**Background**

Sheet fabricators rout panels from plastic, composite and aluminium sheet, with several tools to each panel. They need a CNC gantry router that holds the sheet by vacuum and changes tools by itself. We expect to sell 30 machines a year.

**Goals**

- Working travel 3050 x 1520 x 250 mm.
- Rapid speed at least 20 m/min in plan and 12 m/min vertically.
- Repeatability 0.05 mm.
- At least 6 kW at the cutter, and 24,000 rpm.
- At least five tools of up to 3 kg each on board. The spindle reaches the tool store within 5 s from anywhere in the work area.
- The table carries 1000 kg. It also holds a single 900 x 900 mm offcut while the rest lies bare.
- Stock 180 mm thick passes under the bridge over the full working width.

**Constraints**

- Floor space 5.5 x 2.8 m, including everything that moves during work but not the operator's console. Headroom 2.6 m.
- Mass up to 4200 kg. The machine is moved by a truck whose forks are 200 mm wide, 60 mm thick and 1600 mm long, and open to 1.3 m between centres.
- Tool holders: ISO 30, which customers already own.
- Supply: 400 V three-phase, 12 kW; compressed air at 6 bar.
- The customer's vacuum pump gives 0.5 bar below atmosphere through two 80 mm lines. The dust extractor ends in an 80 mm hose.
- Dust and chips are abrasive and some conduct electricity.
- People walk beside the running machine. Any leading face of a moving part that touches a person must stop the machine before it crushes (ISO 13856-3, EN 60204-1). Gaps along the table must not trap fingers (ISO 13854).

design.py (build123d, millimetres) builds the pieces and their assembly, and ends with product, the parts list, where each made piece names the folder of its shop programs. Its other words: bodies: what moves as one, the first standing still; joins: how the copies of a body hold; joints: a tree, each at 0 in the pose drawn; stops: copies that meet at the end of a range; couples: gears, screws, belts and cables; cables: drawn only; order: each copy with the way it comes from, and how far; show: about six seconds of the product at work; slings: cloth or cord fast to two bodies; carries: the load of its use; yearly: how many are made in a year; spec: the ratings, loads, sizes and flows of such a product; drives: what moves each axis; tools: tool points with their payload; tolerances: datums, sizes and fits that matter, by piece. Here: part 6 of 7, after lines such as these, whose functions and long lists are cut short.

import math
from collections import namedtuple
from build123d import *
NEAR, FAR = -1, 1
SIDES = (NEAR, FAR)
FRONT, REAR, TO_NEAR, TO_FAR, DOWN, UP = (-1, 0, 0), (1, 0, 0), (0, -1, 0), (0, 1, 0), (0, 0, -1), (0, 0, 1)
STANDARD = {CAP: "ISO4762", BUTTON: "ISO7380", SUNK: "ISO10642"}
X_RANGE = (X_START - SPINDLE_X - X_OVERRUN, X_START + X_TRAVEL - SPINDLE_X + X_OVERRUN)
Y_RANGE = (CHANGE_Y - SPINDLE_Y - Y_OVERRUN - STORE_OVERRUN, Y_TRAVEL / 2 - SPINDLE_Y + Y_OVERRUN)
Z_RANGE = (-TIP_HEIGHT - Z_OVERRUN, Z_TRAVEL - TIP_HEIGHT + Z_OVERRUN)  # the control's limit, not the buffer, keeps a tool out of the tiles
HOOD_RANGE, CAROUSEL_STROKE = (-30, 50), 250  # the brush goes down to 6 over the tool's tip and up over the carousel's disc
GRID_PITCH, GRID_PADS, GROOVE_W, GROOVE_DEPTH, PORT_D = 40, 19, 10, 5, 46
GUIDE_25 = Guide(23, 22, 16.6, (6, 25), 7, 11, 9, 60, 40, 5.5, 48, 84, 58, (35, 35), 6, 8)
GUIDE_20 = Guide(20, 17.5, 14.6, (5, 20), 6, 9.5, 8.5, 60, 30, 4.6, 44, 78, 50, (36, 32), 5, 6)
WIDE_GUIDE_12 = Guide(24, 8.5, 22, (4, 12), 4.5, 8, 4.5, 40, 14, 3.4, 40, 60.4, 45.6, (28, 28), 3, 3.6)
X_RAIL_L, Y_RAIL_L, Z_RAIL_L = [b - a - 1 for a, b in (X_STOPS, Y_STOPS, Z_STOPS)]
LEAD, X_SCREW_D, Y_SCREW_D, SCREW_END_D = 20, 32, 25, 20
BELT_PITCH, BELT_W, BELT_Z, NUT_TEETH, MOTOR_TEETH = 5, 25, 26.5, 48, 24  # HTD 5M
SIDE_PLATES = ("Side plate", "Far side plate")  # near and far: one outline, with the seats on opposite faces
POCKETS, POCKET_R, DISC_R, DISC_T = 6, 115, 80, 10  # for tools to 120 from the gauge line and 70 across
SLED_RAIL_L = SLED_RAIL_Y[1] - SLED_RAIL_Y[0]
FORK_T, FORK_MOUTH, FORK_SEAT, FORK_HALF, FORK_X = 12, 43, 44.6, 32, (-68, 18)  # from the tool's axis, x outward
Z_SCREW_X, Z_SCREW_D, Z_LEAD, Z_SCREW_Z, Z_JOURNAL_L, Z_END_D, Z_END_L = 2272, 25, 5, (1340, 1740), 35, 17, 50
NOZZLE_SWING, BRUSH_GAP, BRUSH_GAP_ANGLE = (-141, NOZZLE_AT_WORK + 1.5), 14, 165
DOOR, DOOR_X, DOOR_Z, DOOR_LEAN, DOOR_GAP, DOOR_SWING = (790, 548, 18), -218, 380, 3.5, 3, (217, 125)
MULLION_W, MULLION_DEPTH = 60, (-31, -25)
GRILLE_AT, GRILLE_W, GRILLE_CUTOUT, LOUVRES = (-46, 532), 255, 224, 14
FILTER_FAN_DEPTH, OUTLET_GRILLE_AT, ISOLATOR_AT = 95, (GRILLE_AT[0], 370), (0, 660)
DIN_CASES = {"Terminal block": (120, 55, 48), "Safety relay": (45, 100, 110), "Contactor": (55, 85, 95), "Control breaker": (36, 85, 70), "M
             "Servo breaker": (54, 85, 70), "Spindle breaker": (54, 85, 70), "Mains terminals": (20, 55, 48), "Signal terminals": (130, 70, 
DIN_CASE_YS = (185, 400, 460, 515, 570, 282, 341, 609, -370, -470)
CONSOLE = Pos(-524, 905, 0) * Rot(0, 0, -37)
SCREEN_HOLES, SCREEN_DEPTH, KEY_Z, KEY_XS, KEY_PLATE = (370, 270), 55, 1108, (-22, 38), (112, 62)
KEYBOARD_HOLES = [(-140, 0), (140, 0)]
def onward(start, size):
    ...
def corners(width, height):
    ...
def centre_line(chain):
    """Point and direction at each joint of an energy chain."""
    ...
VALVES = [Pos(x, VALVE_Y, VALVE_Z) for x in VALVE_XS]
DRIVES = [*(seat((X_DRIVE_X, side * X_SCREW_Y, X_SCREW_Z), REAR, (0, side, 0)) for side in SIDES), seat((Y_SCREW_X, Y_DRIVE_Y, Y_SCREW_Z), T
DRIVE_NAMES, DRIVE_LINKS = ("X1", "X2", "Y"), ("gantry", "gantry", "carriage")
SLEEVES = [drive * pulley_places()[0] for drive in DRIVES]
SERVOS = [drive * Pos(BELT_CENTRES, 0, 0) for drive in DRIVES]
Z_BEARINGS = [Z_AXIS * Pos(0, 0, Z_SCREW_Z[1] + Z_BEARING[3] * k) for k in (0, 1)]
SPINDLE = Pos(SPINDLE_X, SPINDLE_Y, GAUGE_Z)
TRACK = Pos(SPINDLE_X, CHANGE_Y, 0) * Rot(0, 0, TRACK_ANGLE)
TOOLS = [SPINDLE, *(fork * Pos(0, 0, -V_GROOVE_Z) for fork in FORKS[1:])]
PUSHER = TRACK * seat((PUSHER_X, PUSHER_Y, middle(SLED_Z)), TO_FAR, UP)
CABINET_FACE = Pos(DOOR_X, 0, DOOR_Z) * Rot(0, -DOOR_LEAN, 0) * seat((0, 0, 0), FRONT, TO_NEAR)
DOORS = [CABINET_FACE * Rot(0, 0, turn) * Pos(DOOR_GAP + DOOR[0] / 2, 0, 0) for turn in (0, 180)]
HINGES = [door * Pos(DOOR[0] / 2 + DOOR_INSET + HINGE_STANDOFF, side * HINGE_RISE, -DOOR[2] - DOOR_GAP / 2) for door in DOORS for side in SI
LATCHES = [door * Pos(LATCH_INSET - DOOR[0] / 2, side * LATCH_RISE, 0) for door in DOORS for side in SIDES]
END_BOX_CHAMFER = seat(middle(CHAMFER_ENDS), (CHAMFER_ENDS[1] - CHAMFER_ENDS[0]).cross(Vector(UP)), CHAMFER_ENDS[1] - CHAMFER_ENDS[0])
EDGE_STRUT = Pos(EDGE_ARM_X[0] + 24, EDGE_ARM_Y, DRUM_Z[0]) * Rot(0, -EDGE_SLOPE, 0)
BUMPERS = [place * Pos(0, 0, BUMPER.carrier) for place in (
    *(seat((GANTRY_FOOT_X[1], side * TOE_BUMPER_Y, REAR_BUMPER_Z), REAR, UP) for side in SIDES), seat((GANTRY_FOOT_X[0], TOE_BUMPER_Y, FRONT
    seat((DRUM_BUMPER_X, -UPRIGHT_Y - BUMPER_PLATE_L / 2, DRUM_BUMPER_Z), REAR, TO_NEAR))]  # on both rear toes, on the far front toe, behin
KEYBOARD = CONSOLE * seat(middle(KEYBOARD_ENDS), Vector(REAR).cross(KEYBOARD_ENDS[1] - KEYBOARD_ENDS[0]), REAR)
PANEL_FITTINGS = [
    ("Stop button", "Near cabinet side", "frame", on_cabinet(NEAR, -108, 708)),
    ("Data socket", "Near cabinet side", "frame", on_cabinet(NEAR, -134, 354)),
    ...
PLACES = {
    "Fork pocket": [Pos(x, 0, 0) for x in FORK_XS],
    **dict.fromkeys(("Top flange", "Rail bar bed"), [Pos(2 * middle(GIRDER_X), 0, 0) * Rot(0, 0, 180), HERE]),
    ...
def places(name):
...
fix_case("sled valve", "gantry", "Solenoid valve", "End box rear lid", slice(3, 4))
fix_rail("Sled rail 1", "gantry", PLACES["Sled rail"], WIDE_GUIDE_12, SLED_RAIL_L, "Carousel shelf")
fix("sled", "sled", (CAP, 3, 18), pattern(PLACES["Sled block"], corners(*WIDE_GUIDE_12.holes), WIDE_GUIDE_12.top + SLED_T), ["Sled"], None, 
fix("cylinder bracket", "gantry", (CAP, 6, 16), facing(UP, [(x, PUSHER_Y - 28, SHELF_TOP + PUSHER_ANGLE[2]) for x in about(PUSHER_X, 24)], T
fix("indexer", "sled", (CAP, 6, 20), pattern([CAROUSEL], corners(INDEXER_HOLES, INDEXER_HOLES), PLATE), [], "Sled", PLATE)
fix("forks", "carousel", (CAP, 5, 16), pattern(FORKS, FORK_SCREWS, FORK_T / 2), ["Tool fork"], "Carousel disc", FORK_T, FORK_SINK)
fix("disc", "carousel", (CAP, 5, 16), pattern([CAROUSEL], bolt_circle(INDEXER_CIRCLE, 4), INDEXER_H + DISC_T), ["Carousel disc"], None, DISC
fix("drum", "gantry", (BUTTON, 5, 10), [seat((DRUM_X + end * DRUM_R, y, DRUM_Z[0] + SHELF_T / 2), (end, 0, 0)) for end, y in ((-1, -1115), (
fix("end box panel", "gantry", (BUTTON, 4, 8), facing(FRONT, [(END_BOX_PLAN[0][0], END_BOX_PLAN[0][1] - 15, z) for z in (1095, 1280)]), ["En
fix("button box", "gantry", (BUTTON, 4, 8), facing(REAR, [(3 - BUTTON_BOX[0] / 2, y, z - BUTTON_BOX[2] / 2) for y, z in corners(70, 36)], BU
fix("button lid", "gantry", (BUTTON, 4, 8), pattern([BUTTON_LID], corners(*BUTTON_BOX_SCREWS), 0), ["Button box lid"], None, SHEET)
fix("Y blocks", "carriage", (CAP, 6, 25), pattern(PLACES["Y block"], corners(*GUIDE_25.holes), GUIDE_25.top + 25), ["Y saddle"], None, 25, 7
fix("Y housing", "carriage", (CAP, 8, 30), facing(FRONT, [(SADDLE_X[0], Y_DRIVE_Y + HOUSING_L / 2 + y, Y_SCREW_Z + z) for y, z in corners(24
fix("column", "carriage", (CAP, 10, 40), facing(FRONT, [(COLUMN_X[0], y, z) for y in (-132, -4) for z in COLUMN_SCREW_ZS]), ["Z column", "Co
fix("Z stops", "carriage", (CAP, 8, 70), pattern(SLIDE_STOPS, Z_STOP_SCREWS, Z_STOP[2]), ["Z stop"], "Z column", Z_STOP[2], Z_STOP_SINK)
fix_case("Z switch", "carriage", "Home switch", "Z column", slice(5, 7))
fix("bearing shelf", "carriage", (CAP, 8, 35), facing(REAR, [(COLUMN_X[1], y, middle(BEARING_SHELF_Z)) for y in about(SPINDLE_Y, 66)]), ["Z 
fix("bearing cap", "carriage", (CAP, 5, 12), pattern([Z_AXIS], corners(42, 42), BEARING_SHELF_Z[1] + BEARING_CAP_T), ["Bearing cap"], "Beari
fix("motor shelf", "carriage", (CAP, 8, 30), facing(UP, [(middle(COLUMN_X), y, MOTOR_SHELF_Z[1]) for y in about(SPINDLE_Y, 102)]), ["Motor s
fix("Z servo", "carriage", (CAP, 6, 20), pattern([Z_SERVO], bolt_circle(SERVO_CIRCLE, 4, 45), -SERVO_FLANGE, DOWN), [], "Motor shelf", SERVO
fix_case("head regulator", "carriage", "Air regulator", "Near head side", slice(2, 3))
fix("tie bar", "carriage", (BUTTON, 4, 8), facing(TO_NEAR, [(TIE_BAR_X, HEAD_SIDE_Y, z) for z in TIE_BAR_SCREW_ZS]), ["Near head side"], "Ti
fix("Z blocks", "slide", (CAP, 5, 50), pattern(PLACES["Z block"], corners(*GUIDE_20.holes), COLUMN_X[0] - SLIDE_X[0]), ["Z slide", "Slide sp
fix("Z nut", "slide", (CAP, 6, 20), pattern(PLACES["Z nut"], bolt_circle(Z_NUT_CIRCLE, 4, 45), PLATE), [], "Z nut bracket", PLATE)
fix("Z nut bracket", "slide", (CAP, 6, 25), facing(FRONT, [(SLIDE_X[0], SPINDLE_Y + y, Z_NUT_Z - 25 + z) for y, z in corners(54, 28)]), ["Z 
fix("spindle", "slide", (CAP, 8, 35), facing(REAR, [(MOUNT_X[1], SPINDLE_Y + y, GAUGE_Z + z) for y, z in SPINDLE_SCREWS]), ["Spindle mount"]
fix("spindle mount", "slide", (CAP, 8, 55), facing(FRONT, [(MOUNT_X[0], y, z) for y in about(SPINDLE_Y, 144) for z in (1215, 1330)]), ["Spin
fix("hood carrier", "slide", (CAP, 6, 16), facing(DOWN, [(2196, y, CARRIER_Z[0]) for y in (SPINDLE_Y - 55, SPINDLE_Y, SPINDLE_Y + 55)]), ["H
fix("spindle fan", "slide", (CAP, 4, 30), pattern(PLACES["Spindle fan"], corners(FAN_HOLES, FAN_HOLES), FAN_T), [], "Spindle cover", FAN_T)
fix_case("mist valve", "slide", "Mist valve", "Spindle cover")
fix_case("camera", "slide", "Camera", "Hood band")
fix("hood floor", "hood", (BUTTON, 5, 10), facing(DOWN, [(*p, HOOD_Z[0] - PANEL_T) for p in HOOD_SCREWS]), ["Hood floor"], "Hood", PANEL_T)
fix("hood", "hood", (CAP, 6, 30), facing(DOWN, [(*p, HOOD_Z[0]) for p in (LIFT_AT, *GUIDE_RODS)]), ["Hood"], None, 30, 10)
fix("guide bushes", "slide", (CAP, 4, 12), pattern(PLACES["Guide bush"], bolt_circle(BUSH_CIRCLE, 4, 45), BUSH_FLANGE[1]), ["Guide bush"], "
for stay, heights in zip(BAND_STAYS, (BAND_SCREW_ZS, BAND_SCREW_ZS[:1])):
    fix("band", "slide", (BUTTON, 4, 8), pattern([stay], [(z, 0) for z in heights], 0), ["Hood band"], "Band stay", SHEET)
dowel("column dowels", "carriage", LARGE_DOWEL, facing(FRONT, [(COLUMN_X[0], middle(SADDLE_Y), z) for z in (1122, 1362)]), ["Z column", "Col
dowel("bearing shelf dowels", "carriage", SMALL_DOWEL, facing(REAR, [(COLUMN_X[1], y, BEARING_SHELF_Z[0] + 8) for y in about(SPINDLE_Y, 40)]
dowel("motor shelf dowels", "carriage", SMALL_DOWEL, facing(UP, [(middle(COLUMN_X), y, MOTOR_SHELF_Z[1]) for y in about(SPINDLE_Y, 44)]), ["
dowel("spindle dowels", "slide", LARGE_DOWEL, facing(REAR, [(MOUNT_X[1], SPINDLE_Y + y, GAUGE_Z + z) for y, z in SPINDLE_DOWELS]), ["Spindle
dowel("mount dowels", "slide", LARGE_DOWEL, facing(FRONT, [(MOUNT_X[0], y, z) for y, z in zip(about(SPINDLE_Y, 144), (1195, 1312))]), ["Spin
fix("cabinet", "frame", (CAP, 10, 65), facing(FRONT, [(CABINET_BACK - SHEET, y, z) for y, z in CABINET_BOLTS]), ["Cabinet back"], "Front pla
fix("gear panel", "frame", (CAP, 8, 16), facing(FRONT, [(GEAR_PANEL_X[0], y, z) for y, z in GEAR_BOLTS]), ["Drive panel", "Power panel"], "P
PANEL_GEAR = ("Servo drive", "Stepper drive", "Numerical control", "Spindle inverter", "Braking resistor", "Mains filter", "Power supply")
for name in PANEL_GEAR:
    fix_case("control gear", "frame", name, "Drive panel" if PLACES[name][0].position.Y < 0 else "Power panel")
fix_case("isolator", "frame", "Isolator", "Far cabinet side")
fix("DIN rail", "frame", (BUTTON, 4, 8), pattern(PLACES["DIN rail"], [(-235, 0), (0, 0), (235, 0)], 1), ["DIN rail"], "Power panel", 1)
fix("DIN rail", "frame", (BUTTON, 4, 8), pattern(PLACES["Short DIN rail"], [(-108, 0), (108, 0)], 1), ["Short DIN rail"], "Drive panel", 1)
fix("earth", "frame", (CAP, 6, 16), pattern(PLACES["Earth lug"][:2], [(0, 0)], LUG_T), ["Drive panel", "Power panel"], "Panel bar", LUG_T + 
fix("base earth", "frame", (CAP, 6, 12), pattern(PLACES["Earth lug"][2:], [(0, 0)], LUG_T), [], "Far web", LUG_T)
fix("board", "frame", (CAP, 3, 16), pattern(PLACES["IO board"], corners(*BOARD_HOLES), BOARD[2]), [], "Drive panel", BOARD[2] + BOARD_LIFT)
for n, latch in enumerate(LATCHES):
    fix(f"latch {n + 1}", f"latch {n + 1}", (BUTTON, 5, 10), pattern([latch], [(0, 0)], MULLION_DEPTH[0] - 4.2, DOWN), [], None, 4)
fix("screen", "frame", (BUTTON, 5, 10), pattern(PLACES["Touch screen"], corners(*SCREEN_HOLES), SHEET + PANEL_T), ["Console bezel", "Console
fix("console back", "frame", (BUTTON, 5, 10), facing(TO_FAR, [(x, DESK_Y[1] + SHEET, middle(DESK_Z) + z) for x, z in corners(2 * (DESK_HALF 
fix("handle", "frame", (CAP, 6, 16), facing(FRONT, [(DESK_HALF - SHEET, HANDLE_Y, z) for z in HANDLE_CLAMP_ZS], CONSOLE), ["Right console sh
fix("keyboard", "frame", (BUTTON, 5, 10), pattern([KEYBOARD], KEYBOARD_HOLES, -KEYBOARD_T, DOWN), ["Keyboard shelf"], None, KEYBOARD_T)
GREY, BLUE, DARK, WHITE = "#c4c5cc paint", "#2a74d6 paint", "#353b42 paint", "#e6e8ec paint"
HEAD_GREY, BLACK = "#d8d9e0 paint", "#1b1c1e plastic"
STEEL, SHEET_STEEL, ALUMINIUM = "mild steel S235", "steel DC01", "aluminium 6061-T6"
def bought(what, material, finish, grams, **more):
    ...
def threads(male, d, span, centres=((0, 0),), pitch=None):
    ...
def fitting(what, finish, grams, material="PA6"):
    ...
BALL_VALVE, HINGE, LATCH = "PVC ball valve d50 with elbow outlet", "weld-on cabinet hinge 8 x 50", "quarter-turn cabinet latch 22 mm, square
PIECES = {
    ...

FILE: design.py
    "Box bumper": bought("self-adhesive foam bumper strip 37 x 24", "foam", "#26282a rubber", 30),
    "Door seal": bought("self-adhesive EPDM foam strips, 4.5 and 10 thick, butted to a frame", "foam", "black rubber", 80),
    "Hinge frame leaf": bought(f"frame leaf of {HINGE}", STEEL, GREY, 33),
    "Hinge door leaf": bought(f"door leaf of {HINGE}", STEEL, GREY, 29),
    "Hinge pin": bought(f"grooved pin 4 x 50 of {HINGE}", "steel", "zinc steel", 5),
    "Latch housing": fitting(LATCH, "chrome", 45, "zinc"),
    "Latch insert": bought(LATCH, "zinc", "chrome", 25, threads=threads(False, 5, onward(MULLION_DEPTH[0] - 4, 12))),
    "Latch cam": bought("cam 35 for quarter-turn latch", "steel", "zinc steel", 24),
    "Filter fan": bought("filter fan 255 x 255, 230 V 40 W, 230 m3/h", "ABS V0", "#eef2f4 plastic", 1400),
    "Outlet filter": bought("outlet filter 255 x 255", "ABS V0", "#eef2f4 plastic", 500),
    "Stop button": fitting("compact emergency stop button, barrel 22, mushroom 40, two NC contacts", "#e8323c plastic", 60),
    "Stop disc": bought("yellow legend disc 60 for 22 mm stop button", "PVC", "#f2dc3c plastic", 3),
    **{name: fitting(f"industrial push button 22 mm, momentary, {shape}, {colour}, 24 V", f"{colour} plastic", 35)
       for name, shape, colour in (("White button", "round", "white"), ("Red button", "round", "red"), ("Green button", "square", "green"), ("Square red button", "square", "red"))},
    "Legend plate": bought("self-adhesive legend plate 27 x 20, blank", "ABS", "white plastic", 0.6),
    "Port strip": fitting("panel socket 22 mm with three USB ports", "grey plastic", 25),
    "Key switch": fitting("key selector switch 22 mm, 24 V", "nickel", 70, "zinc"),
    "Data socket": fitting("capped panel data socket 22 mm (RJ45 or USB insert)", BLACK, 25),
    "Grommet": bought("open rubber grommet, hole 25, bore 18, sheet 2", "rubber", "black rubber", 3),
    "Post grommet": bought("open rubber grommet, hole 25, bore 18, sheet 3", "rubber", "black rubber", 3),
    "Mains grommet": bought("open rubber grommet, hole 35, bore 28, sheet 2", "rubber", "black rubber", 4),
    "Cable entry grommet": bought("slit rubber entry grommet with a hole for each cable, for sheet 2", "rubber", "black rubber", 40),
    "Cable gland": fitting("conduit gland M22", "grey plastic", 30),
    "Servo drive": bought("AC servo drive 750 W, 400 V, 2.6 A, peak 8 A, safe torque off, brake output", "PC-ABS V0", "#30343a plastic", 1500),
    "Stepper drive": bought("closed-loop stepper drive 24 V 4 A", "aluminium", "#30343a paint", 300),
    "Numerical control": bought("numerical control, four servo axes and one step and direction axis, 24 V 40 W, 24 inputs, 16 outputs, Ethernet, USB", "steel", "#8b9096 paint", 2400),
    "Spindle inverter": bought("frequency inverter 11 kW, 400 V, 25 A, safe torque off, with heat sink and fan", "PC-ABS V0", "#30343a plastic", 5200),
    "Braking resistor": bought("braking resistor 50 ohm 500 W with thermal cut-out", "aluminium", "aluminium", 900),
    "Mains filter": bought("three-phase mains filter 400 V 50 A", "steel", "zinc steel", 1600),
    "Power supply": bought("enclosed power supply 24 V 240 W, 10 A", "aluminium", "aluminium", 1000),
    "Isolator": bought("enclosed mains isolator switch 4-pole 400 V 63 A, with earth terminal and M32 gland", "PC V0", "#d9c23a plastic", 550),
    "DIN rail": bought("DIN rail 35 x 7.5, 500 long", "steel", "zinc steel", 170),
    "Short DIN rail": bought("DIN rail 35 x 7.5, 240 long", "steel", "zinc steel", 82),
    "Mains terminals": bought("clip-on terminal blocks 16 mm2, neutral and earth", "PA6 V0", "#3d8be0 plastic", 70),
    "Signal terminals": bought("clip-on two-tier terminal blocks, 36 ways, 24 V", "PA6 V0", "grey plastic", 260),
    "Standstill monitor": bought("clip-on safety relay 24 V for motor standstill, senses the motor's own voltage", "PA6 V0", "#f2dc3c plastic", 320),
    "Terminal block": bought("clip-on terminal blocks, 12 ways with earth, 57 A", "PA6 V0", "grey plastic", 240),
    "Safety relay": bought("clip-on configurable safety relay 24 V, two channels, two timers: two instant outputs, three after 0.2 s, three after 4 s", "PA6 V0", "#f2dc3c plastic", 300),
    "Contactor": bought("clip-on contactor 3-pole 400 V 50 A, coil 24 V", "PA6 V0", "#e6e8ec plastic", 600),
    "Control breaker": bought("clip-on circuit breaker 2-pole 6 A", "PA6 V0", "#e6e8ec plastic", 230),
    "Main breaker": bought("clip-on circuit breaker 3-pole 400 V 50 A", "PA6 V0", "#e6e8ec plastic", 350),
    "Servo breaker": bought("clip-on circuit breaker 3-pole 400 V 16 A", "PA6 V0", "#e6e8ec plastic", 350),
    "Spindle breaker": bought("clip-on circuit breaker 3-pole 400 V 32 A", "PA6 V0", "#e6e8ec plastic", 350),
    "Earth stud": bought("weld-on earth stud M6 with ring lug, toothed lock washer and nut", STEEL, "bright steel", 14),
    "Guard spacer": bought("spacer sleeve 10 x 5.5 x 52", "aluminium", "aluminium", 7),
    "Earth lug": bought("earth ring lug M6 for 10 mm2, with toothed lock washer", "copper", "nickel", 6),
    "Board spacer": bought("spacer sleeve 6 x 3.2 x 8", "PA6", "white plastic", 0.2),
    "Solenoid valve": bought("pneumatic solenoid valve block 2 x 5/2, G1/8, 24 V DC 3 W", "aluminium", "#24272b paint", 380),
    "Pressure switch": bought("pressure and vacuum switch -1 to 10 bar, 24 V", "aluminium", "aluminium", 150),
    "Mist oil tank": bought("mist lubricator tank 0.4 l", "aluminium", "#a9abb0 paint", 450),
    "Mist valve": bought("solenoid valve block, rear ports: mist mixer, 3/2 for the drawbar, 5/3 with closed centre for the hood, 24 V DC 3 W", "aluminium", "aluminium", 200),
    "Air regulator": bought("air filter regulator G1/4 with gauge, 10 bar", "aluminium", "#e3e9f2 paint", 260),
    "Junction box": bought("sensor and valve junction box, 40 poles in two tiers, 24 V", "PA6", BLACK, 200),
    "Home switch": bought("flat inductive home and limit switch 24 V, flush, side sensing, range 4 mm", "PBT-GF30", "#8b9096 plastic", 15),
    "Camera": bought("registration camera 24 V 3 W in housing", "aluminium", HEAD_GREY, 600),
    "Touch screen": bought("15 inch touch screen panel PC, 24 V 45 W", "aluminium", "#3c4246 paint", 4500, threads=threads(False, 5, (0, -8), corners(*SCREEN_HOLES))),
    "Keyboard": bought("sealed USB keyboard 340 x 160", "ABS", "#eef0f2 plastic", 600, threads=threads(False, 5, (0, 9), KEYBOARD_HOLES)),
    **{s.copy.rpartition("-")[0]: {"bought": f"{STANDARD[s.kind]} M{s.d}x{s.length}"} for s in SCREWS},
}


def every(*names):
    """Copy names: a piece's name stands for all its copies."""
    return [copy for name in names for copy in ([f"{name}-{k + 1}" for k in range(len(places(name)))] if name in PIECES else [name])]


def some(name, *numbers):
    return [f"{name}-{k}" for k in numbers]


def drive_copy(n, name):
    """The copy of a piece that belongs to drive n: 0 and 1 are the X drives, 2 is Y."""
    return f"{name}-{n + 1}" if name in PIECES else f"{DRIVE_NAMES[n][0]} {name}-{n % 2 + 1}"


def drive_rings(n, ring):
    return some(f"Nut bearing {ring} ring", 2 * n + 1, 2 * n + 2)


def drive_spacers(n):
    return every("Guard spacer")[2 * n:2 * n + 2 if n < 2 else None]


def panel_nuts(*panels):
    return [f"Panel nut-{k + 1}" for k, entry in enumerate(PANEL_FITTINGS) if entry[1] in panels]


# ---------------------------------------------------------------- links

GANTRY_WELDMENT = (*SIDE_PLATES, "Upright", "Upright cap", "Beam", "Near beam end", "Far beam end", "Gusset", "Gusset face", "Beam conduit", "Edge post", "Carousel shelf", "Outrigger", "Shelf rib",
                   "Bumper plate", "Bumper arm")
BODIES = {
    "frame": [],
    "gantry": every(*GANTRY_WELDMENT, "X block", "Gantry packer", "Earth stud-3", "Y rail", "Y screw", "Upper guard", "Lower guard", "Bellows plate", "Drive cover", "Drive cover floor", "Block cover", "Safety edge",
                    "Safety bumper", "Safety bumper back", "Narrow safety bumper", "Narrow safety bumper back",
                    "Drum wall", "Drum lid", "End box wall", "End box panel", "End box front lid", "End box rear lid", "Button box", "Button box lid", "Box bumper", "Stop disc-2",
                    "Sled rail", "Cylinder bracket", "Sled cylinder", "Cylinder nut-1", "Solenoid valve-4", "Junction box", *some("Home switch", 4, 5), "Y chain tray", "X chain shelf", "X energy chain",
                    *some("Chain clip", 2, 3), *some("Grommet", 1, 2, 3), *some("Tension nut", 5, 6),
                    "Lower rail pad", "Upper rail pad", "Rail pad bed", "Edge arm", "Edge strut", "Y screw mount", "Y buffer", "X striker", "Belt guard", "Bellows frame", *some("Legend plate", 1, 2, 3)),
    "carriage": every("Y block", "Y saddle", "Column packer", "Z column", "Z rail", "Bearing shelf", "Bearing cap", "Motor shelf", "Z bearing outer ring", "Z servo motor",
                      "Near head side", "Far head side", "Head roof", "Head front", "Y chain shelf", "Head chain plate", "Air regulator-3", *some("Home switch", 6, 7), "Near bellows", "Far bellows",
                      "Y energy chain", "Z energy chain", "Small energy chain", "Small chain clip-1", *some("Grommet", 4, 6), *some("Chain clip", 4, 5), "Z stop", "Z buffer", "Y striker", "Tie bar"),
    "slide": every("Z block", "Slide spacer", "Z slide", "Z nut", "Z nut bracket", "Spindle mount", "Spindle motor", "Spindle cover", "Spindle cover side", "Slide chain plate", "Chain clip-6", "Spindle fan",
                   "Fan filter cap", "Mist valve", "Hood carrier", "Hood band", "Hose stub", "Dust duct", "Plenum wall", "Plenum back", "Plenum end", "Chain post", "Small chain clip-2",
                   "Hood cylinder", "Cylinder nut-2", "Guide bush", "Camera", "Grommet-5", "Outlet stub", "Band stay", "Legend plate-4"),
    "spindle": every("Spindle shaft", "Tool holder-1", "Cutter-1"),
    "hood": every("Hood", "Hood floor", "Brush", "Lift rod", "Guide rod", "Hood cylinder rod", "Rod nut-2", "Mist swivel", "Hood bellows", "Dust hose"),
    "mist arm": every("Mist nozzle"),
    "Z screw": every("Z screw", "Z bearing inner ring", "Z lock nut", "Coupling", "Z servo rotor"),
    "sled": every("Sled", "Sled block", "Indexer", "Sled cylinder rod", "Rod nut-1"),
    "carousel": every("Indexer flange", "Carousel disc", "Tool fork", *every("Tool holder")[1:], *every("Cutter")[1:]),
    **{f"{name} nut": [*(drive_copy(n, piece) for piece in ("nut", "Nut sleeve", "Nut pulley", "Sleeve key", "Sleeve lock nut")), *drive_rings(n, "inner")] for n, name in enumerate(DRIVE_NAMES)},
    **{f"{name} rotor": [drive_copy(n, "Servo rotor"), drive_copy(n, "Motor pulley")] for n, name in enumerate(DRIVE_NAMES)},
    **{door: [f"Cabinet door-{n + 1}", f"Earth stud-{n + 1}", *some("Hinge door leaf", 2 * n + 1, 2 * n + 2)] for n, door in enumerate(("near door", "far door"))},
    **{f"latch {k}": [f"Latch insert-{k}", f"Latch cam-{k}"] for k in range(1, 5)},
    **{f"valve {k}": [f"Valve ball-{k}", f"Valve handle-{k}"] for k in range(1, 9)},
}
for n, link in enumerate(DRIVE_LINKS):
    BODIES[link] += [*(drive_copy(n, piece) for piece in ("nut housing", "Motor plate", "Timing belt", "Servo motor", "Nut guard flange", "nut guard", "Nut guard nose")), *drive_rings(n, "outer"), *drive_spacers(n)]
FITTING_COPIES = [f"{entry[0]}-{[e[0] for e in PANEL_FITTINGS[:k + 1]].count(entry[0])}" for k, entry in enumerate(PANEL_FITTINGS)]
for k, (_, _, link, _) in enumerate(PANEL_FITTINGS):
    BODIES[link] += [FITTING_COPIES[k], f"Panel nut-{k + 1}"]
for screw in SCREWS + DOWELS:
    BODIES[screw.link].append(screw.copy)
for nut, _, link, _ in CLINCH_NUTS:
    BODIES[link].append(nut)


# ---------------------------------------------------------------- joins

def to_all(how, first, *others):
    return [[a, b, how] for a in every(first) for b in every(*others)]


def in_pairs(how, first, *second):
    """Each copy of the first piece to its own copy of the second."""
    a, b = every(first), every(*second)
    return [[copy, b[k * len(b) // len(a)], how] for k, copy in enumerate(a)]


JOINS = [
    # base: MIG fillet welds; the stress relief before the rail bars are bedded has no step of its own
    *to_all("weld", "Fork pocket", "Near bottom flange", "Far bottom flange"),
    *to_all("weld", "Near front web", "Near bottom flange", "Near rear web", "Top flange-1", "Front plate", "Bulkhead-1"),
    *to_all("weld", "Near rear web", "Near bottom flange", "Top flange-1", "Rear plate", *some("Bulkhead", 2, 3, 4)),
    *to_all("weld", "Far web", "Far bottom flange", "Top flange-2", "Front plate", "Rear plate", "Bulkhead"),
    *to_all("weld", "Vacuum inlet", "Rear plate"),
    *in_pairs("glue", "Rail bar bed", "Top flange"), *in_pairs("glue", "Outer table bed", "Outer stringer"), *to_all("glue", "Middle table bed", "Middle stringer"),
    *to_all("weld", "Bearer", "Top flange", "Outer stringer", "Middle stringer"),
    # table and vacuum: epoxy in the flanges, solvent cement on PVC
    *in_pairs("glue", "Zone stub", "Stub flange"), *in_pairs("glue", "Stub gasket", "Stub flange"), *in_pairs("press", "Zone seal", "Grid tile"),
    *in_pairs("glue", "Valve body", "Manifold"), *in_pairs("press", "Valve handle", "Valve ball"), *to_all("glue", "Zone chart", "Near front web"), *to_all("glue", "Rating plate", "Near rear web"),
    # gantry: MIG; the weldment is stress-relieved as one before it is milled and drilled
    *in_pairs("weld", "Upright", *SIDE_PLATES), *in_pairs("weld", "Upright cap", *SIDE_PLATES), *in_pairs("weld", "Upright cap", "Upright"),
    *to_all("weld", "Beam", "Upright cap", "Near beam end", "Far beam end", "Gusset", "Beam conduit"), *to_all("glue", "Rail pad bed", "Beam"),
    *in_pairs("weld", "Gusset", *SIDE_PLATES), *in_pairs("weld", "Gusset", "Gusset face"),
    *to_all("weld", "Carousel shelf", "Upright-1", "Outrigger", "Shelf rib"), *to_all("weld", "Outrigger", "Upright-1"),
    *to_all("weld", "Edge strut", "Edge arm"), *to_all("weld", "Edge post", "Upright-2", "Far beam end"),
    *([f"Bumper plate-{k}", f"{host}-1", "weld"] for k, host in enumerate((*SIDE_PLATES, "Far side plate", "Upright"), 1)), *to_all("weld", "Bumper arm", "Shelf rib"),
    *to_all("glue", "Safety edge-1", "Edge strut"), *to_all("glue", "Safety edge-2", "Edge post"), *to_all("glue", "Box bumper", "Button box"),
    # covers: TIG
    *in_pairs("weld", "Drive cover floor", "Drive cover"), *to_all("weld", "Drum lid", "Drum wall", "End box wall"),
    *to_all("weld", "End box wall", "End box front lid", "End box rear lid"),
    *to_all("weld", "Near head side", "Head roof", "Head chain plate", "Y chain shelf"), *to_all("weld", "Far head side", "Head roof", "Head chain plate"),
    *to_all("weld", "Spindle cover", "Slide chain plate", "Spindle cover side"), *to_all("weld", "Slide chain plate", "Spindle cover side"),
    *to_all("weld", "Hood carrier", "Hood band", "Band stay", "Hose stub", "Dust duct"),
    *to_all("weld", "Plenum end", "Dust duct", "Plenum wall", "Plenum back"), *to_all("weld", "Plenum wall", "Outlet stub", "Chain post"),
    *([nut, sheet, "press"] for nut, sheet, _, _ in CLINCH_NUTS),
    # drives: the bearing rings are push fits, held by lock nuts and plates; the pulleys' bushes and the coupling's hubs have screws of their own
    *in_pairs("press", "Nut bearing inner ring", "Nut sleeve"), *in_pairs("clamp", "Motor pulley", "Servo rotor"),
    *([ring, drive_copy(n, "nut housing"), "press"] for n in range(3) for ring in drive_rings(n, "outer")),
    *to_all("press", "Z bearing inner ring", "Z screw"), *to_all("press", "Z bearing outer ring", "Bearing shelf"), *to_all("clamp", "Coupling", "Z screw", "Z servo rotor"),
    *([drive_copy(n, "nut guard"), drive_copy(n, end), "weld"] for n in range(3) for end in ("Nut guard flange", "Nut guard nose")),
    *in_pairs("press", "X buffer", "X screw"), *to_all("press", "Y buffer", "Y screw"), *([pin.copy, f"{pin.through[0]}-1", "press"] for pin in DOWELS),
    # tools and hood: the collet grips the cutter and the sprung drawbar the holder; both lie inside bought units, as do the clips of bellows and hose
    *in_pairs("clamp", "Tool holder", "Cutter"), *to_all("clamp", "Spindle shaft", "Tool holder-1"), *in_pairs("snap", "Tool fork", "Tool holder")[1:],
    *to_all("glue", "Brush", "Hood floor"), *to_all("glue", "Hood", "Hood bellows", "Dust hose"),
    *to_all("clamp", "Hood bellows", "Spindle motor"), *to_all("clamp", "Dust hose", "Hose stub-1"),
    # bellows and chains: the bellows peel off their glued hook-and-loop tapes, and a chain's end link is pinned into its clip
    *to_all("glue", "Near bellows", "Y saddle", "Bellows frame"), *to_all("glue", "Far bellows", "Y saddle", "Far beam end"),
    *([f"Chain clip-{k + 1}", f"{'XYZ'[k // 2]} energy chain-1", "clamp"] for k in range(6)), *to_all("clamp", "Small chain clip", "Small energy chain"),
    # cabinet: TIG
    *to_all("weld", "Cabinet back", "Near cabinet side", "Far cabinet side", "Cabinet roof", "Mullion"), *to_all("weld", "Cabinet spacer", "Cabinet back"), *to_all("weld", "Panel bar", "Cabinet back"),
    *to_all("weld", "Cabinet roof", "Near cabinet side", "Far cabinet side", "Mullion"),
    *to_all("weld", "Near cabinet side", "Door jamb-1", *some("Hinge frame leaf", 1, 2)), *to_all("weld", "Far cabinet side", "Door jamb-2", *some("Hinge frame leaf", 3, 4)),
    *in_pairs("weld", "Hinge door leaf", "Cabinet door"), *in_pairs("press", "Hinge pin", "Hinge frame leaf"), *to_all("glue", "Door seal", "Mullion"),
    *([f"{name}-1", "DIN rail-1" if y > 0 else "Short DIN rail-1", "snap"] for name, y in zip(DIN_CASES, DIN_CASE_YS)), *to_all("snap", "Filter fan", "Near cabinet side"), *to_all("snap", "Outlet filter", "Far cabinet side"),
    *([host, f"Earth stud-{k}", "weld"] for k, host in enumerate(("Cabinet door-1", "Cabinet door-2", "Far side plate-1"), 1)),
    # console: TIG
    *to_all("weld", "Console foot", "Foot cheek", "Console sole", "Console post", "Wedge cheek"), *to_all("weld", "Wedge cheek", "Console post", "Wedge face"),
    *to_all("weld", "Console post", "Left console shell", "Right console shell", "Keyboard shelf"), *to_all("weld", "Shelf hanger", "Keyboard shelf"),
    *to_all("weld", "Left console shell", "Right console shell", "Console front", "Back strip-1", "Shelf hanger-1"),
    *to_all("weld", "Right console shell", "Console front", "Back strip-2", "Shelf hanger-2"), *to_all("glue", "Console handle", "Handle clamp"),
    *to_all("glue", "Key plate", "Console front"), *([f"Legend plate-{k}", f"{panel}-1", "glue"] for k, panel in enumerate(("Button box lid", "End box wall", "End box wall", "Spindle cover"), 1)),
]


# ---------------------------------------------------------------- joints and drives

def way_of(place, local=UP):
    return [round(v, 6) for v in (place * Pos(local)).position - place.position]


def joint(name, kind, on, moves, place, axis=UP, **more):
    return {"name": name, "type": kind, "on": on, "moves": moves, "at": list(place.position), "axis": way_of(place, axis), **more}


JOINTS = [
    joint("X", "slide", "frame", "gantry", PLACES["X block"][0], REAR, range=X_RANGE),
    joint("Y", "slide", "gantry", "carriage", PLACES["Y block"][0], REAR, range=Y_RANGE),
    joint("Z", "slide", "carriage", "slide", PLACES["Z block"][0], REAR, range=Z_RANGE),
    joint("spindle", "hinge", "slide", "spindle", SPINDLE, DOWN),
    joint("hood lift", "slide", "slide", "hood", PLACES["Guide bush"][0], range=HOOD_RANGE),
    joint("mist arm", "hinge", "hood", "mist arm", PLACES["Mist nozzle"][0], REAR, range=NOZZLE_SWING, holds_by=["Mist swivel-1", "Mist nozzle-1"]),
    joint("carousel slide", "slide", "gantry", "sled", PLACES["Sled block"][0], REAR, range=(0, CAROUSEL_STROKE)),
    joint("carousel index", "hinge", "sled", "carousel", PLACES["Carousel disc"][0]),
    joint("Z screw", "hinge", "carriage", "Z screw", Z_BEARINGS[1]),
    *(joint(f"{name} nut", "hinge", link, f"{name} nut", place) for name, link, place in zip(DRIVE_NAMES, DRIVE_LINKS, DRIVES)),
    *(joint(f"{name} rotor", "hinge", link, f"{name} rotor", place) for name, link, place in zip(DRIVE_NAMES, DRIVE_LINKS, SERVOS)),
    # the near door opens until it meets the fan's grille, the far one until it meets the console, which stands free on the floor but counts as frame
    *(joint(door, "hinge", "frame", door, HINGES[2 * n], TO_FAR, range=(0, DOOR_SWING[n]), after={f"latch {2 * n + k}": 90 for k in (1, 2)}, holds_by="hand") for n, door in enumerate(("near door", "far door"))),
    *(joint(f"latch {k + 1}", "hinge", ("near door", "far door")[k // 2], f"latch {k + 1}", place, range=(0, 90), holds_by=[f"Latch housing-{k + 1}", f"Latch insert-{k + 1}"]) for k, place in enumerate(LATCHES)),
    *(joint(f"valve {k + 1}", "hinge", "frame", f"valve {k + 1}", place, TO_FAR, range=(0, 90) if k else (-90, 0), holds_by=[f"Valve body-{k + 1}", f"Valve ball-{k + 1}"]) for k, place in enumerate(VALVES)),
]
COUPLES = [
    *({"follows": f"{name} nut", "drive": name[0], "ratio": sense * 360 / LEAD, "between": [drive_copy(n, "nut"), drive_copy(n, "screw")], "unit": True} for n, (name, sense) in enumerate(zip(DRIVE_NAMES, (1, 1, -1)))),
    *({"follows": f"{name} rotor", "drive": f"{name} nut", "between": [drive_copy(n, "Motor pulley"), drive_copy(n, "Nut pulley")], "belt": drive_copy(n, "Timing belt")} for n, name in enumerate(DRIVE_NAMES)),
    {"follows": "Z screw", "drive": "Z", "ratio": -360 / Z_LEAD, "between": ["Z screw-1", "Z nut-1"], "unit": True},
]
END_STOPS = [{"joint": axis, "at": span[end], "between": [strikers[end], f"{axis} buffer-{end + 1}"]} for end in (0, 1) for axis, span, strikers in
             (("X", X_RANGE, ("Nut guard nose-1", "X striker-1")), ("Y", Y_RANGE, ("Y striker-1", "Nut guard nose-3")), ("Z", Z_RANGE, ("Slide spacer-1", "Slide spacer-1")))]


def thrust(torque, ratio, lead):
    """Newtons at the nut from N m at the motor, at 90% efficiency."""
    return round(torque * ratio * math.tau * 0.9 / lead * 1000)


BELT_RATIO, SERVO_RATED, SERVO_PEAK = NUT_TEETH / MOTOR_TEETH, 2.4, 7
DRIVE_LIST = [
    *({"joint": name[0], "by": [drive_copy(n, "Servo motor"), drive_copy(n, "Servo rotor")], "rated": thrust(SERVO_RATED, BELT_RATIO, LEAD), "peak": thrust(SERVO_PEAK, BELT_RATIO, LEAD), "speed": 500 if name == "Y" else 417}
      for n, name in enumerate(DRIVE_NAMES)),
    {"joint": "Z", "by": ["Z servo motor-1", "Z servo rotor-1"], "rated": thrust(SERVO_RATED, 1, Z_LEAD), "peak": thrust(SERVO_PEAK, 1, Z_LEAD), "speed": 250, "brake": True},
    {"joint": "spindle", "by": ["Spindle motor-1", "Spindle shaft-1"], "rated": 6, "peak": 8, "speed": 28000 * 6},
    {"joint": "hood lift", "by": ["Hood cylinder-1", "Hood cylinder rod-1"], "rated": 95, "peak": 104, "speed": 200},
    {"joint": "carousel slide", "by": ["Sled cylinder-1", "Sled cylinder rod-1"], "rated": 95, "peak": 104, "speed": 185},
    {"joint": "carousel index", "by": ["Indexer-1", "Indexer flange-1"], "rated": 10, "peak": 15, "speed": 120},
]


# ---------------------------------------------------------------- order of assembly

def put(way, travel, *names):
    """One step for copies that don't touch each other. A sheet has its clinch nuts pressed in first."""
    plain, steps = [], []
    for copy in every(*names):
        nuts = [{"put": [nut], "from": way_of(place), "travel": 10} for nut, sheet, _, place in CLINCH_NUTS if sheet == copy]
        if nuts:
            steps += built_aside(f"{copy[:-2].lower()} with nuts", way, travel, [{"put": [copy]}, *nuts])
        else:
            plain.append(copy)
    return ([{"put": plain, "from": list(way), "travel": travel}] if plain else []) + steps


def each(way, travel, *names):
    return [step for copy in every(*names) for step in put(way, travel, copy)]


def screw_in(*joints, well=0):
    steps = {}
    for name in joints:
        for screw in SCREWS + DOWELS:
            if screw.joint == name:
                steps.setdefault((name, *way_of(screw.place), screw.length + screw.sink + well + 2), []).append(screw.copy)
    return [{"put": copies_, "from": list(key[1:4]), "travel": key[4]} for key, copies_ in steps.items()]


def then(steps, *legs):
    """The same steps, with more legs on the way out."""
    return [{"put": step["put"], "path": [[v * step["travel"] for v in step["from"]], *map(list, legs)]} if "put" in step else step for step in steps]


def built_aside(name, way, travel, steps):
    return [{"group": name, "steps": steps}, *put(way, travel, f"@{name}")]


def fit_panel(panel, *way_out):
    """Buttons and sockets go in from outside, their nuts from behind."""
    steps = []
    for k, (piece, host, _, place) in enumerate(PANEL_FITTINGS):
        if host == panel:
            copy = FITTING_COPIES[k]
            steps += put(way_of(place), 20, copy.replace("button", "disc")) if piece == "Stop button" else []
            nut = put(way_of(place, DOWN), 40, f"Panel nut-{k + 1}")
            steps += put(way_of(place), 50, copy) + (then(nut, *way_out) if way_out else nut)
    return steps

def nut_drive(n):
    """The driven nut, built on its screw."""
    ahead, behind, name = way_of(DRIVES[n]), way_of(DRIVES[n], DOWN), DRIVE_NAMES[n]
    unit = [*put(ahead, 80, drive_copy(n, "nut housing")),
            *(step for rings in zip(drive_rings(n, "inner"), drive_rings(n, "outer")) for step in put(ahead, 60, *rings)),
            *put(ahead, 30, drive_copy(n, "Motor plate")), *screw_in(f"{name} motor plate"), *put(behind, 130, drive_copy(n, "Nut sleeve")),
            *put(way_of(SLEEVES[n], REAR), 10, drive_copy(n, "Sleeve key")), *each(ahead, 70, drive_copy(n, "Nut pulley"), drive_copy(n, "Sleeve lock nut"))]
    shroud = each(behind, 20, *(drive_copy(n, piece) for piece in ("Nut guard flange", "nut guard", "Nut guard nose")))
    buffers = some("X buffer", 2 * n + 1, 2 * n + 2) if n < 2 else some("Y buffer", 2, 1)
    return [*put(UP, 100, drive_copy(n, "screw"), drive_copy(n, "nut")), *built_aside(f"{name} bearing unit", ahead, 1800, unit), *screw_in(f"{name} nut"),
            *built_aside(f"{name} shroud", behind, 2500, shroud), *screw_in(f"{name} nut guard"), *put(behind, 180, buffers[0]), *put(ahead, 180, buffers[1])]


def servo_and_belt(n, travel):
    name = DRIVE_NAMES[n]
    motor = [*put(UP, 100, drive_copy(n, "Servo motor"), drive_copy(n, "Servo rotor")), *put(way_of(DRIVES[n]), 40, drive_copy(n, "Motor pulley"))]
    belt = {"put": [drive_copy(n, "Timing belt")], "in_place": "wound"}  # it is endless: slipped over the screw's end beforehand, and over the motor's pulley as the motor goes in
    guard_on = [*put(way_of(DRIVES[n]), 60, *drive_spacers(n)), *put(way_of(DRIVES[n], REAR), 230, drive_copy(n, "Belt guard" if n < 2 else "striker")), *screw_in(f"{name} guard")]
    screws = then(screw_in(f"{name} servo"), way_of(DRIVES[n], (0, 0, -160)), way_of(DRIVES[n], (230, 0, 0)))  # from the side, then along the motor's corners
    return [*built_aside(f"{name} motor", way_of(DRIVES[n], DOWN), travel, motor), *screws, belt, *guard_on]


def valve_bank(n):
    valves = [step for k in range(4 * n + 1, 4 * n + 5) for step in put(UP, 40, f"Valve body-{k}", f"Valve ball-{k}")]
    return built_aside(f"valve bank {n + 1}", TO_NEAR, 200, [*put(UP, 100, f"Manifold-{n + 1}"), *valves])


def door_latch(k):
    out, behind = way_of(LATCHES[k - 1]), way_of(LATCHES[k - 1], DOWN)
    return [*put(out, 50, f"Latch housing-{k}", f"Latch insert-{k}"), *put(behind, 40, panel_nuts("Cabinet door")[k - 1])]


def latch_cam(k):
    spot = (LATCHES[k - 1] * Pos(0, 0, MULLION_DEPTH[0] - 20)).position
    x, z = OUTLET_GRILLE_AT if spot.Y > 0 else GRILLE_AT
    legs = (x - 85 - spot.X, 0, z - spot.Z), (0, math.copysign(900, spot.Y), 0)
    return then([*put(way_of(LATCHES[k - 1], DOWN), 20, f"Latch cam-{k}"), *screw_in(f"latch {k}", well=8)], *legs)


def guide(axis, number, size, length, end=1):
    """A rail is screwed down, then its two blocks are run on from one end."""
    rail = PLACES[f"{axis} rail"][number - 1]
    clear = (rail * Pos(end * ((length + size.block_l) / 2 + 1), 0, 0)).position
    blocks = [{"put": [f"{axis} block-{k}"], "path": [list(clear - PLACES[f"{axis} block"][k - 1].position), way_of(rail, (0, 0, 70))]} for k in (2 * number - 1, 2 * number)[::end]]
    return [*put(way_of(rail), 70, f"{axis} rail-{number}"), *screw_in(f"{axis} rail {number}"), *blocks]


def end_stops(axis, out, ahead, first):
    behind = [-v for v in ahead]
    return [*put(out, 40, *some("End stop", first, first + 1)), *screw_in(f"{axis} stops"), *put(ahead, 15, *some("Buffer", 2 * first - 1, 2 * first)), *put(behind, 15, *some("Buffer", 2 * first + 1, 2 * first + 2))]


def laid_in(name):
    return [{"put": every(name), "in_place": "threaded"}]


def cast(*names):
    return [{"put": every(*names), "in_place": "poured"}]


def tool(k, way, travel):
    return built_aside(f"tool {k}", way, travel, each(DOWN, 30, f"Tool holder-{k}", f"Cutter-{k}"))


def door(n):
    leaves, pins = (some(name, 2 * n + 1, 2 * n + 2) for name in ("Hinge door leaf", "Hinge pin"))
    steps = [*put(FRONT, 30, f"Cabinet door-{n + 1}"), *put(way_of(DOORS[n], DOWN), 30, *leaves, f"Earth stud-{n + 1}"), *door_latch(2 * n + 1), *door_latch(2 * n + 2)]
    return [*built_aside(f"door {n + 1}", way_of(DOORS[n]), 60, steps), *put(way_of(CABINET_FACE, TO_FAR), 55, *pins)]


BASE_STEPS = [
    *put(UP, 100, "Fork pocket"), *each(UP, 700, "Near bottom flange", "Far bottom flange", "Near front web", "Near rear web", "Far web"),
    *put(TO_NEAR, 50, "Cover post"), *then(screw_in("cover posts"), (0, 0, 700)), *put(UP, 700, "Front plate", "Rear plate", "Bulkhead"), *put(REAR, 150, "Vacuum inlet"), *put(UP, 100, "Top flange"),
    *put(UP, 200, "Bearer"), *put(UP, 100, "Outer stringer", "Middle stringer"),
    *cast("Rail bar bed"), *put(UP, 200, "Near rail bar", "Far rail bar"), *screw_in("rail bars"), *cast("Outer table bed", "Middle table bed"), *put(TO_FAR, 120, "Earth lug-3"), *screw_in("base earth"),
    *(step for k in range(1, 7) for step in built_aside(f"foot {k}", DOWN, 60, each(UP, 70, f"Levelling foot-{k}", f"Foot nut-{k}"))),
    *guide("X", 1, GUIDE_25, X_RAIL_L), *guide("X", 2, GUIDE_25, X_RAIL_L), *end_stops("X1", TO_NEAR, REAR, 1), *end_stops("X2", TO_FAR, REAR, 3),
    *put(TO_NEAR, 40, "Home switch-1"), *put(TO_FAR, 40, *some("Home switch", 2, 3)), *screw_in("X switches"),
    *valve_bank(0), *valve_bank(1), *screw_in("manifolds"), *put(TO_NEAR, 120, "Valve cover", "Zone chart", "Rating plate", "Air panel"), *screw_in("valve covers", "air panel"), *put(TO_NEAR, 30, "Valve handle"),
    *put(TO_NEAR, 120, *some("Solenoid valve", 1, 2, 3), "Pressure switch", "Mist oil tank", *some("Air regulator", 1, 2)), *screw_in("air fittings", well=120),
    *put(TO_FAR, 120, "X chain tray"), *put(UP, 60, "Chain clip-1"), *screw_in("X tray"),
]
TABLE_STEPS = [
    *each(UP, 60, "Table plate"), *screw_in("table"),
    *(step for k in range(1, 9) for step in built_aside(f"stub {k}", UP, 100, each(UP, 20, f"Zone stub-{k}", f"Stub flange-{k}", f"Stub gasket-{k}"))),
    *put(UP, 30, "Grid tile"), *screw_in("tiles", well=GROOVE_DEPTH), *put(UP, 20, "Zone seal"),
    *put(FRONT, 30, "Front strip"), *put(TO_NEAR, 30, "Side strip-1"), *put(TO_FAR, 30, "Side strip-2"), *screw_in("strips"), *put(UP, 60, "Rear deck"), *screw_in("deck"),
]
GANTRY_STEPS = [
    *put(TO_NEAR, 120, *some("Bracket shim", 1, 2)), *put(TO_FAR, 120, *some("Bracket shim", 3, 4)),
    *(step for n, out in enumerate((TO_NEAR, TO_FAR)) for step in built_aside(f"X{n + 1} screw", out, 150, [
        *nut_drive(n), *each(FRONT, 120, f"Screw bracket-{2 * n + 1}", f"Tension nut-{2 * n + 1}"), *each(REAR, 120, f"Screw bracket-{2 * n + 2}", f"Tension nut-{2 * n + 2}")])),
    *screw_in("screw brackets"),
    *built_aside("gantry weldment", UP, 450, [
        *put(UP, 100, "Beam"), *put(TO_NEAR, 30, "Near beam end"), *put(TO_FAR, 30, "Far beam end"), *put(UP, 30, "Beam conduit"),
        *put(DOWN, 30, "Upright cap"), *put(DOWN, 30, *SIDE_PLATES), *put(TO_NEAR, 200, "Upright-1"), *put(TO_FAR, 200, "Upright-2"),
        *put(TO_FAR, 100, *some("Gusset", 1, 2)), *put(TO_NEAR, 100, *some("Gusset", 3, 4)), *put(TO_FAR, 100, "Gusset face-1"), *put(TO_NEAR, 100, "Gusset face-2"),
        *put(TO_NEAR, 100, "Carousel shelf"), *put(DOWN, 30, "Shelf rib"), *put(TO_NEAR, 100, "Outrigger"), *put(TO_FAR, 30, "Edge post"),
        *put(REAR, 30, *some("Bumper plate", 1, 2)), *put(FRONT, 30, "Bumper plate-3"), *put(TO_NEAR, 30, "Bumper plate-4"), *put(TO_FAR, 30, "Bumper arm"), *put(TO_FAR, 200, "Earth stud-3")]),
    *put(FRONT, 90, *some("Gantry packer", 1, 3)), *put(REAR, 90, *some("Gantry packer", 2, 4)), *screw_in("X blocks", "X housings"),
    *then(put(REAR, 100, "X striker-1"), (0, -150, 0)), *then(put(REAR, 100, "X striker-2"), (0, 150, 0)), *screw_in("X strikers"), *servo_and_belt(0, 50), *servo_and_belt(1, 50),
    *built_aside("X chain end", DOWN, 50, [*each(UP, 40, "X chain shelf", "Chain clip-2"), *screw_in("X clip")]), *screw_in("X chain shelf"), *laid_in("X energy chain"),
    *(step for k, side in zip((1, 2), SIDES) for step in then(built_aside(f"drive cover {k}", DOWN, 45, each(DOWN, 20, f"Drive cover-{k}", f"Drive cover floor-{k}")), (0, side * 180, 0))),
    *put(TO_NEAR, 60, "Block cover"), *screw_in("drive covers", "block cover"),
    *cast("Rail pad bed"), *put(FRONT, 150, "Lower rail pad", "Upper rail pad"), *screw_in("rail pads"), *guide("Y", 1, GUIDE_25, Y_RAIL_L, NEAR), *guide("Y", 2, GUIDE_25, Y_RAIL_L, NEAR),
    *put(UP, 30, *some("Home switch", 4, 5), "Junction box"), *put(REAR, 30, "Y chain tray"), *put(UP, 60, "Chain clip-3"), *screw_in("Y switch", "junction box", "Y tray", "Y clip"),
    {"group": "Y drive", "steps": [*nut_drive(2), *servo_and_belt(2, 50)]}, {"put": ["@Y drive"], "path": [[-101, 0, 0], [0, -62, 0], [-200, 0, 0]]},
    *put(TO_NEAR, 50, "Y screw mount-1"), *put(TO_FAR, 50, "Y screw mount-2"), *screw_in("Y mount 1", "Y mount 2"), *put(TO_NEAR, 30, "Tension nut-5"), *put(TO_FAR, 30, "Tension nut-6"),
]
HEAD_STEPS = [
    *put(FRONT, 60, "Y saddle"), *screw_in("Y blocks", "Y housing"), *each(FRONT, 60, "Column packer", "Z column"), *screw_in("column", "column dowels"),
    *put(FRONT, 60, "Near bellows", "Far bellows"), *put(UP, 30, "Upper guard"), *put(DOWN, 30, "Lower guard"),
    *built_aside("bellows end", TO_NEAR, 30, [*each(TO_FAR, 20, "Bellows plate", "Bellows frame"), *screw_in("bellows frame")]), *screw_in("guards", "bellows plate"),
    *guide("Z", 1, GUIDE_20, Z_RAIL_L), *guide("Z", 2, GUIDE_20, Z_RAIL_L), *put(FRONT, 70, "Z stop"), *screw_in("Z stops"),
    *put(UP, 15, *some("Z buffer", 1, 3)), *put(DOWN, 15, *some("Z buffer", 2, 4)), *put(FRONT, 40, *some("Home switch", 6, 7)), *screw_in("Z switch"),
    *built_aside("Z drive", FRONT, 100, [
        *put(UP, 40, "Bearing shelf"), *(step for k in (1, 2) for step in put(UP, 40, f"Z bearing inner ring-{k}", f"Z bearing outer ring-{k}")), *put(UP, 20, "Bearing cap"), *screw_in("bearing cap"),
        *put(DOWN, 100, "Z screw", "Z nut"), *each(UP, 70, "Z lock nut", "Coupling"), *put(DOWN, 160, "Z nut bracket"), *screw_in("Z nut")]),
    *screw_in("bearing shelf", "bearing shelf dowels"), *put(UP, 30, "Motor shelf"), *screw_in("motor shelf", "motor shelf dowels"), *put(UP, 50, "Z servo motor", "Z servo rotor"), *screw_in("Z servo"),
    *put(FRONT, 60, "Slide spacer"), *put(FRONT, 40, "Z slide"), *screw_in("Z blocks", "Z nut bracket"),
    *built_aside("spindle", FRONT, 60, [*put(UP, 100, "Spindle motor", "Spindle shaft"), *put(REAR, 30, "Spindle mount"), *screw_in("spindle", "spindle dowels")]), *screw_in("spindle mount", "mount dowels"),
    {"group": "hood carrier", "steps": [
        *put(UP, 20, "Hood carrier"), *put(DOWN, 20, "Hood band", "Hose stub"), *put(DOWN, 80, "Band stay"), *screw_in("band"), *each(UP, 220, "Dust duct", "Plenum back", "Plenum wall"), *put(FRONT, 20, "Plenum end-1"), *put(REAR, 20, "Plenum end-2"),
        *put(TO_FAR, 30, "Outlet stub"), *put(UP, 20, "Chain post"), *put(TO_FAR, 20, "Camera"), *put(REAR, 30, "Small chain clip-2"), *screw_in("camera", "post clip")]},
    {"put": ["@hood carrier"], "path": [[0, 0, -185], [-400, 0, 0]]}, *screw_in("hood carrier"),
    *built_aside("spindle cover", FRONT, 300, [
        *put(UP, 20, "Spindle cover"), *put(TO_FAR, 20, "Spindle cover side"), *put(UP, 50, "Slide chain plate"), *put(UP, 50, "Chain clip-6"), *screw_in("Z clip"), *fit_panel("Spindle cover"),
        *put(FRONT, 30, "Spindle fan", "Grommet-5"), *screw_in("spindle fan"), *put(FRONT, 30, "Fan filter cap"), *put(TO_NEAR, 20, "Legend plate-4")]),
    *screw_in("spindle cover"), *put(UP, 70, "Guide bush"), *screw_in("guide bushes"), *put(UP, 100, "Hood cylinder", "Hood cylinder rod"), *then(put(UP, 10, "Mist valve"), (-60, 0, 0)), *screw_in("mist valve"),
    *each(DOWN, 100, "Cylinder nut-2", "Rod nut-2"), *put(DOWN, 20, "Lift rod"), *put(DOWN, 110, "Guide rod"), *put(DOWN, 105, "Hood bellows", "Dust hose"),
    *built_aside("hood", DOWN, 40, [*each(DOWN, 20, "Hood", "Hood floor"), *screw_in("hood floor"), *put(DOWN, 20, "Brush"), *put(FRONT, 20, "Mist swivel", "Mist nozzle")]),
    *then(screw_in("hood", well=45), (0, -400, 0)), *put(DOWN, 127, "Tool holder-1"), *put(DOWN, 70, "Cutter-1"),
    *built_aside("head cover", UP, 1000, [
        *put(UP, 20, "Head roof"), *put(TO_NEAR, 20, "Near head side"), *put(TO_FAR, 260, "Head chain plate"), *put(TO_FAR, 20, "Far head side"), *put(TO_NEAR, 20, "Y chain shelf"),
        *put(TO_NEAR, 50, "Chain clip-4", "Air regulator-3", "Grommet-6"), *put(FRONT, 240, "Chain clip-5", "Tie bar"), *put(UP, 10, "Grommet-4"), *screw_in("head clips", "head regulator", "tie bar"),
        *built_aside("head front", FRONT, 40, [*each(REAR, 30, "Head front", "Small chain clip-1"), *screw_in("small clip")]), *screw_in("head front")]),
    *screw_in("head cover"), *laid_in("Y energy chain"), *laid_in("Z energy chain"), *laid_in("Small energy chain"),
]
OFF_TRACK = way_of(TRACK, (0, -400, 0))
CAROUSEL_STEPS = [
    *guide("Sled", 1, WIDE_GUIDE_12, SLED_RAIL_L), *put(UP, 30, "Cylinder bracket"), *screw_in("cylinder bracket"),
    *put(way_of(PUSHER, DOWN), 50, "Sled cylinder", "Sled cylinder rod"), *each(way_of(PUSHER), 40, "Cylinder nut-1", "Rod nut-1"),
    {"put": ["Sled-1"], "path": [way_of(PUSHER, (0, 0, 15)), [0, 0, 70]]}, *screw_in("sled"), *put(UP, 20, "Indexer", "Indexer flange"), *then(screw_in("indexer", well=100), OFF_TRACK),
    *then(built_aside("carousel", UP, 20, [*put(UP, 20, "Carousel disc"), *put(UP, 20, "Tool fork"), *screw_in("forks"), *(step for k in range(1, POCKETS) for step in tool(k + 1, way_of(TOOLS[k], REAR), 45))]),
          way_of(TRACK, (-22, 0, 0)), OFF_TRACK),
    *then(screw_in("disc", well=FORK_T + 5), way_of(TRACK, (-400, 0, 0))),
    *built_aside("drum", TO_NEAR, 500, [
        *each(UP, 20, "Drum wall", "Drum lid", "End box wall"), *put(UP, 20, "End box front lid", "End box rear lid"), *fit_panel("End box wall"), *put(REAR, 10, *some("Grommet", 1, 2)), *put(DOWN, 270, "Grommet-3"),
        *put(TO_FAR, 40, "End box panel"), *put(REAR, 20, "Button box"), *put(UP, 20, "Solenoid valve-4"), *screw_in("end box panel", "button box", "sled valve"),
        *built_aside("button lid", TO_NEAR, 50, [*put(TO_NEAR, 20, "Button box lid"), *fit_panel("Button box lid")]), *screw_in("button lid"), *put(DOWN, 20, "Box bumper")]),
    *screw_in("drum"), *put(TO_NEAR, 20, "Legend plate-1"), *put(way_of(END_BOX_CHAMFER), 20, *some("Legend plate", 2, 3)),
    *built_aside("edge arm", DOWN, 30, each(UP, 30, "Edge arm", "Edge strut")), *screw_in("edge arm"), *put(way_of(EDGE_STRUT), 20, "Safety edge-1"), *put(FRONT, 20, "Safety edge-2"),
    *(step for k, place in enumerate(BUMPERS, 1) for step in put(way_of(place), 40, f"Safety bumper back-{k}", f"Safety bumper-{k}")),
    *put(FRONT, 40, "Narrow safety bumper back", "Narrow safety bumper"), *screw_in("bumpers", "narrow bumper"),
]
CABINET_STEPS = [
    *built_aside("cabinet", FRONT, 200, [
        *each(UP, 30, "Cabinet back", "Cabinet roof"), *put(TO_NEAR, 900, "Mullion"), *put(TO_NEAR, 20, "Near cabinet side"), *put(TO_FAR, 20, "Far cabinet side"),
        *put(REAR, 60, "Cabinet spacer"), *put(FRONT, 350, "Panel bar"), *put(FRONT, 60, "Door jamb"), *put(way_of(CABINET_FACE), 60, "Hinge frame leaf")]),
    *screw_in("cabinet"), *then(put(FRONT, 60, "Cable entry grommet"), (0, -60, 60), (-300, 0, 0)), *put(FRONT, 350, "Drive panel", "Power panel"), *screw_in("gear panel"), *put(FRONT, 350, *PANEL_GEAR, "DIN rail", "Short DIN rail", *some("Earth lug", 1, 2), "Board spacer"), *put(FRONT, 350, "IO board"),
    *screw_in("control gear", "DIN rail", "earth", "board"), *put(FRONT, 350, *DIN_CASES),
    *each(TO_FAR, 40, "Mains grommet", "Isolator"), *screw_in("isolator"), *fit_panel("Near cabinet side", (0, 110, 0), (0, 0, -150), (-400, 0, 0)), *fit_panel("Far cabinet side"),
    *put(FRONT, 40, "Door seal"), *door(0), *door(1), *(step for k in range(1, 5) for step in latch_cam(k)), *put(TO_NEAR, 110, "Filter fan"), *put(TO_FAR, 40, "Outlet filter"),
]
DESK_LEFT, DESK_RIGHT, DESK_FRONT, DESK_BACK = (way_of(CONSOLE, way) for way in (FRONT, REAR, TO_NEAR, TO_FAR))
CONSOLE_STEPS = built_aside("console", DESK_FRONT, 300, [
    *each(UP, 160, "Console sole", "Console foot"), *put(DESK_LEFT, 20, "Foot cheek-1"), *put(DESK_RIGHT, 20, "Foot cheek-2"), *put(UP, 60, "Console post"), *put(DESK_FRONT, 300, "Wedge cheek"),
    *put(DESK_FRONT, 300, "Wedge face"), *each(UP, 560, "Left console shell", "Right console shell"), *put(DESK_FRONT, 20, "Console front"), *put(DESK_BACK, 20, "Back strip"),
    *put(DESK_FRONT, 30, "Shelf hanger"), *put(DESK_FRONT, 120, "Keyboard shelf"), *put(DESK_FRONT, 20, "Console bezel"),
    *put(DESK_FRONT, 20, "Key plate"), *fit_panel("Console front"), *put(DESK_RIGHT, 20, "Handle clamp"),
    *then(screw_in("handle", well=22), way_of(CONSOLE, (0, 140, 0))), *put(UP, 420, "Console handle"),
    *put(DESK_BACK, 220, "Touch screen"), *screw_in("screen"), *put(way_of(KEYBOARD), 20, "Keyboard"), *put(DESK_BACK, 20, "Console back", "Post grommet"), *screw_in("console back"),
    *then(screw_in("keyboard", well=98), way_of(CONSOLE, (0, -250, 0)))])


# ---------------------------------------------------------------- cables and hoses

POWER, SIGNAL, SAFETY, EARTH, AIR, OIL, VACUUM = "#d9772b plastic", "#6f7378 plastic", "#c9b83a plastic", "green plastic", "#3d8be0 rubber", "#dcdfe3 rubber", "#3a3f45 rubber"


def on(link, *points):
    return [(link, Vector(point)) for point in points]


def cable(d, finish, *runs):
    """Straight runs between the corners, each rounded to four diameters where there is room."""
    links, spots = zip(*(corner for run in runs for corner in run))
    legs = [b - a for a, b in zip(spots, spots[1:])]
    through = [(links[0], spots[0], legs[0])]
    room = [leg.length * (0.49 if 0 < k < len(legs) - 1 else 0.9) for k, leg in enumerate(legs)]
    for k, (link, spot, come, go) in enumerate(zip(links[1:], spots[1:], legs, legs[1:])):
        reach = min(4 * d, *room[k:k + 2])
        gentle = come.get_angle(go) < 32
        through += [(link, spot, come.normalized() / come.length + go.normalized() / go.length if max(come.length, go.length) < 150 else max(come, go, key=abs))] if gentle else [
            (link, spot - come.normalized() * reach, come), (link, spot + go.normalized() * reach, go)]
    through.append((links[-1], spots[-1], legs[-1]))
    return {"d": d, "finish": finish, "through": [[link, [round(v, 1) for v in spot], [round(v, 3) for v in way.normalized()]] for link, spot, way in through]}


def in_chain(chain, axis, lane, fixed, moving, tier=0):
    spots = [spot + Vector(UP).cross(way) * tier for spot, way in centre_line(chain)]
    points = [(chain.across + lane, spot.X, spot.Y) if axis == "X" else (spot.X, chain.across + lane, spot.Y) for spot in spots]
    return on(fixed, *points[:len(points) // 2]) + on(moving, *points[len(points) // 2:])
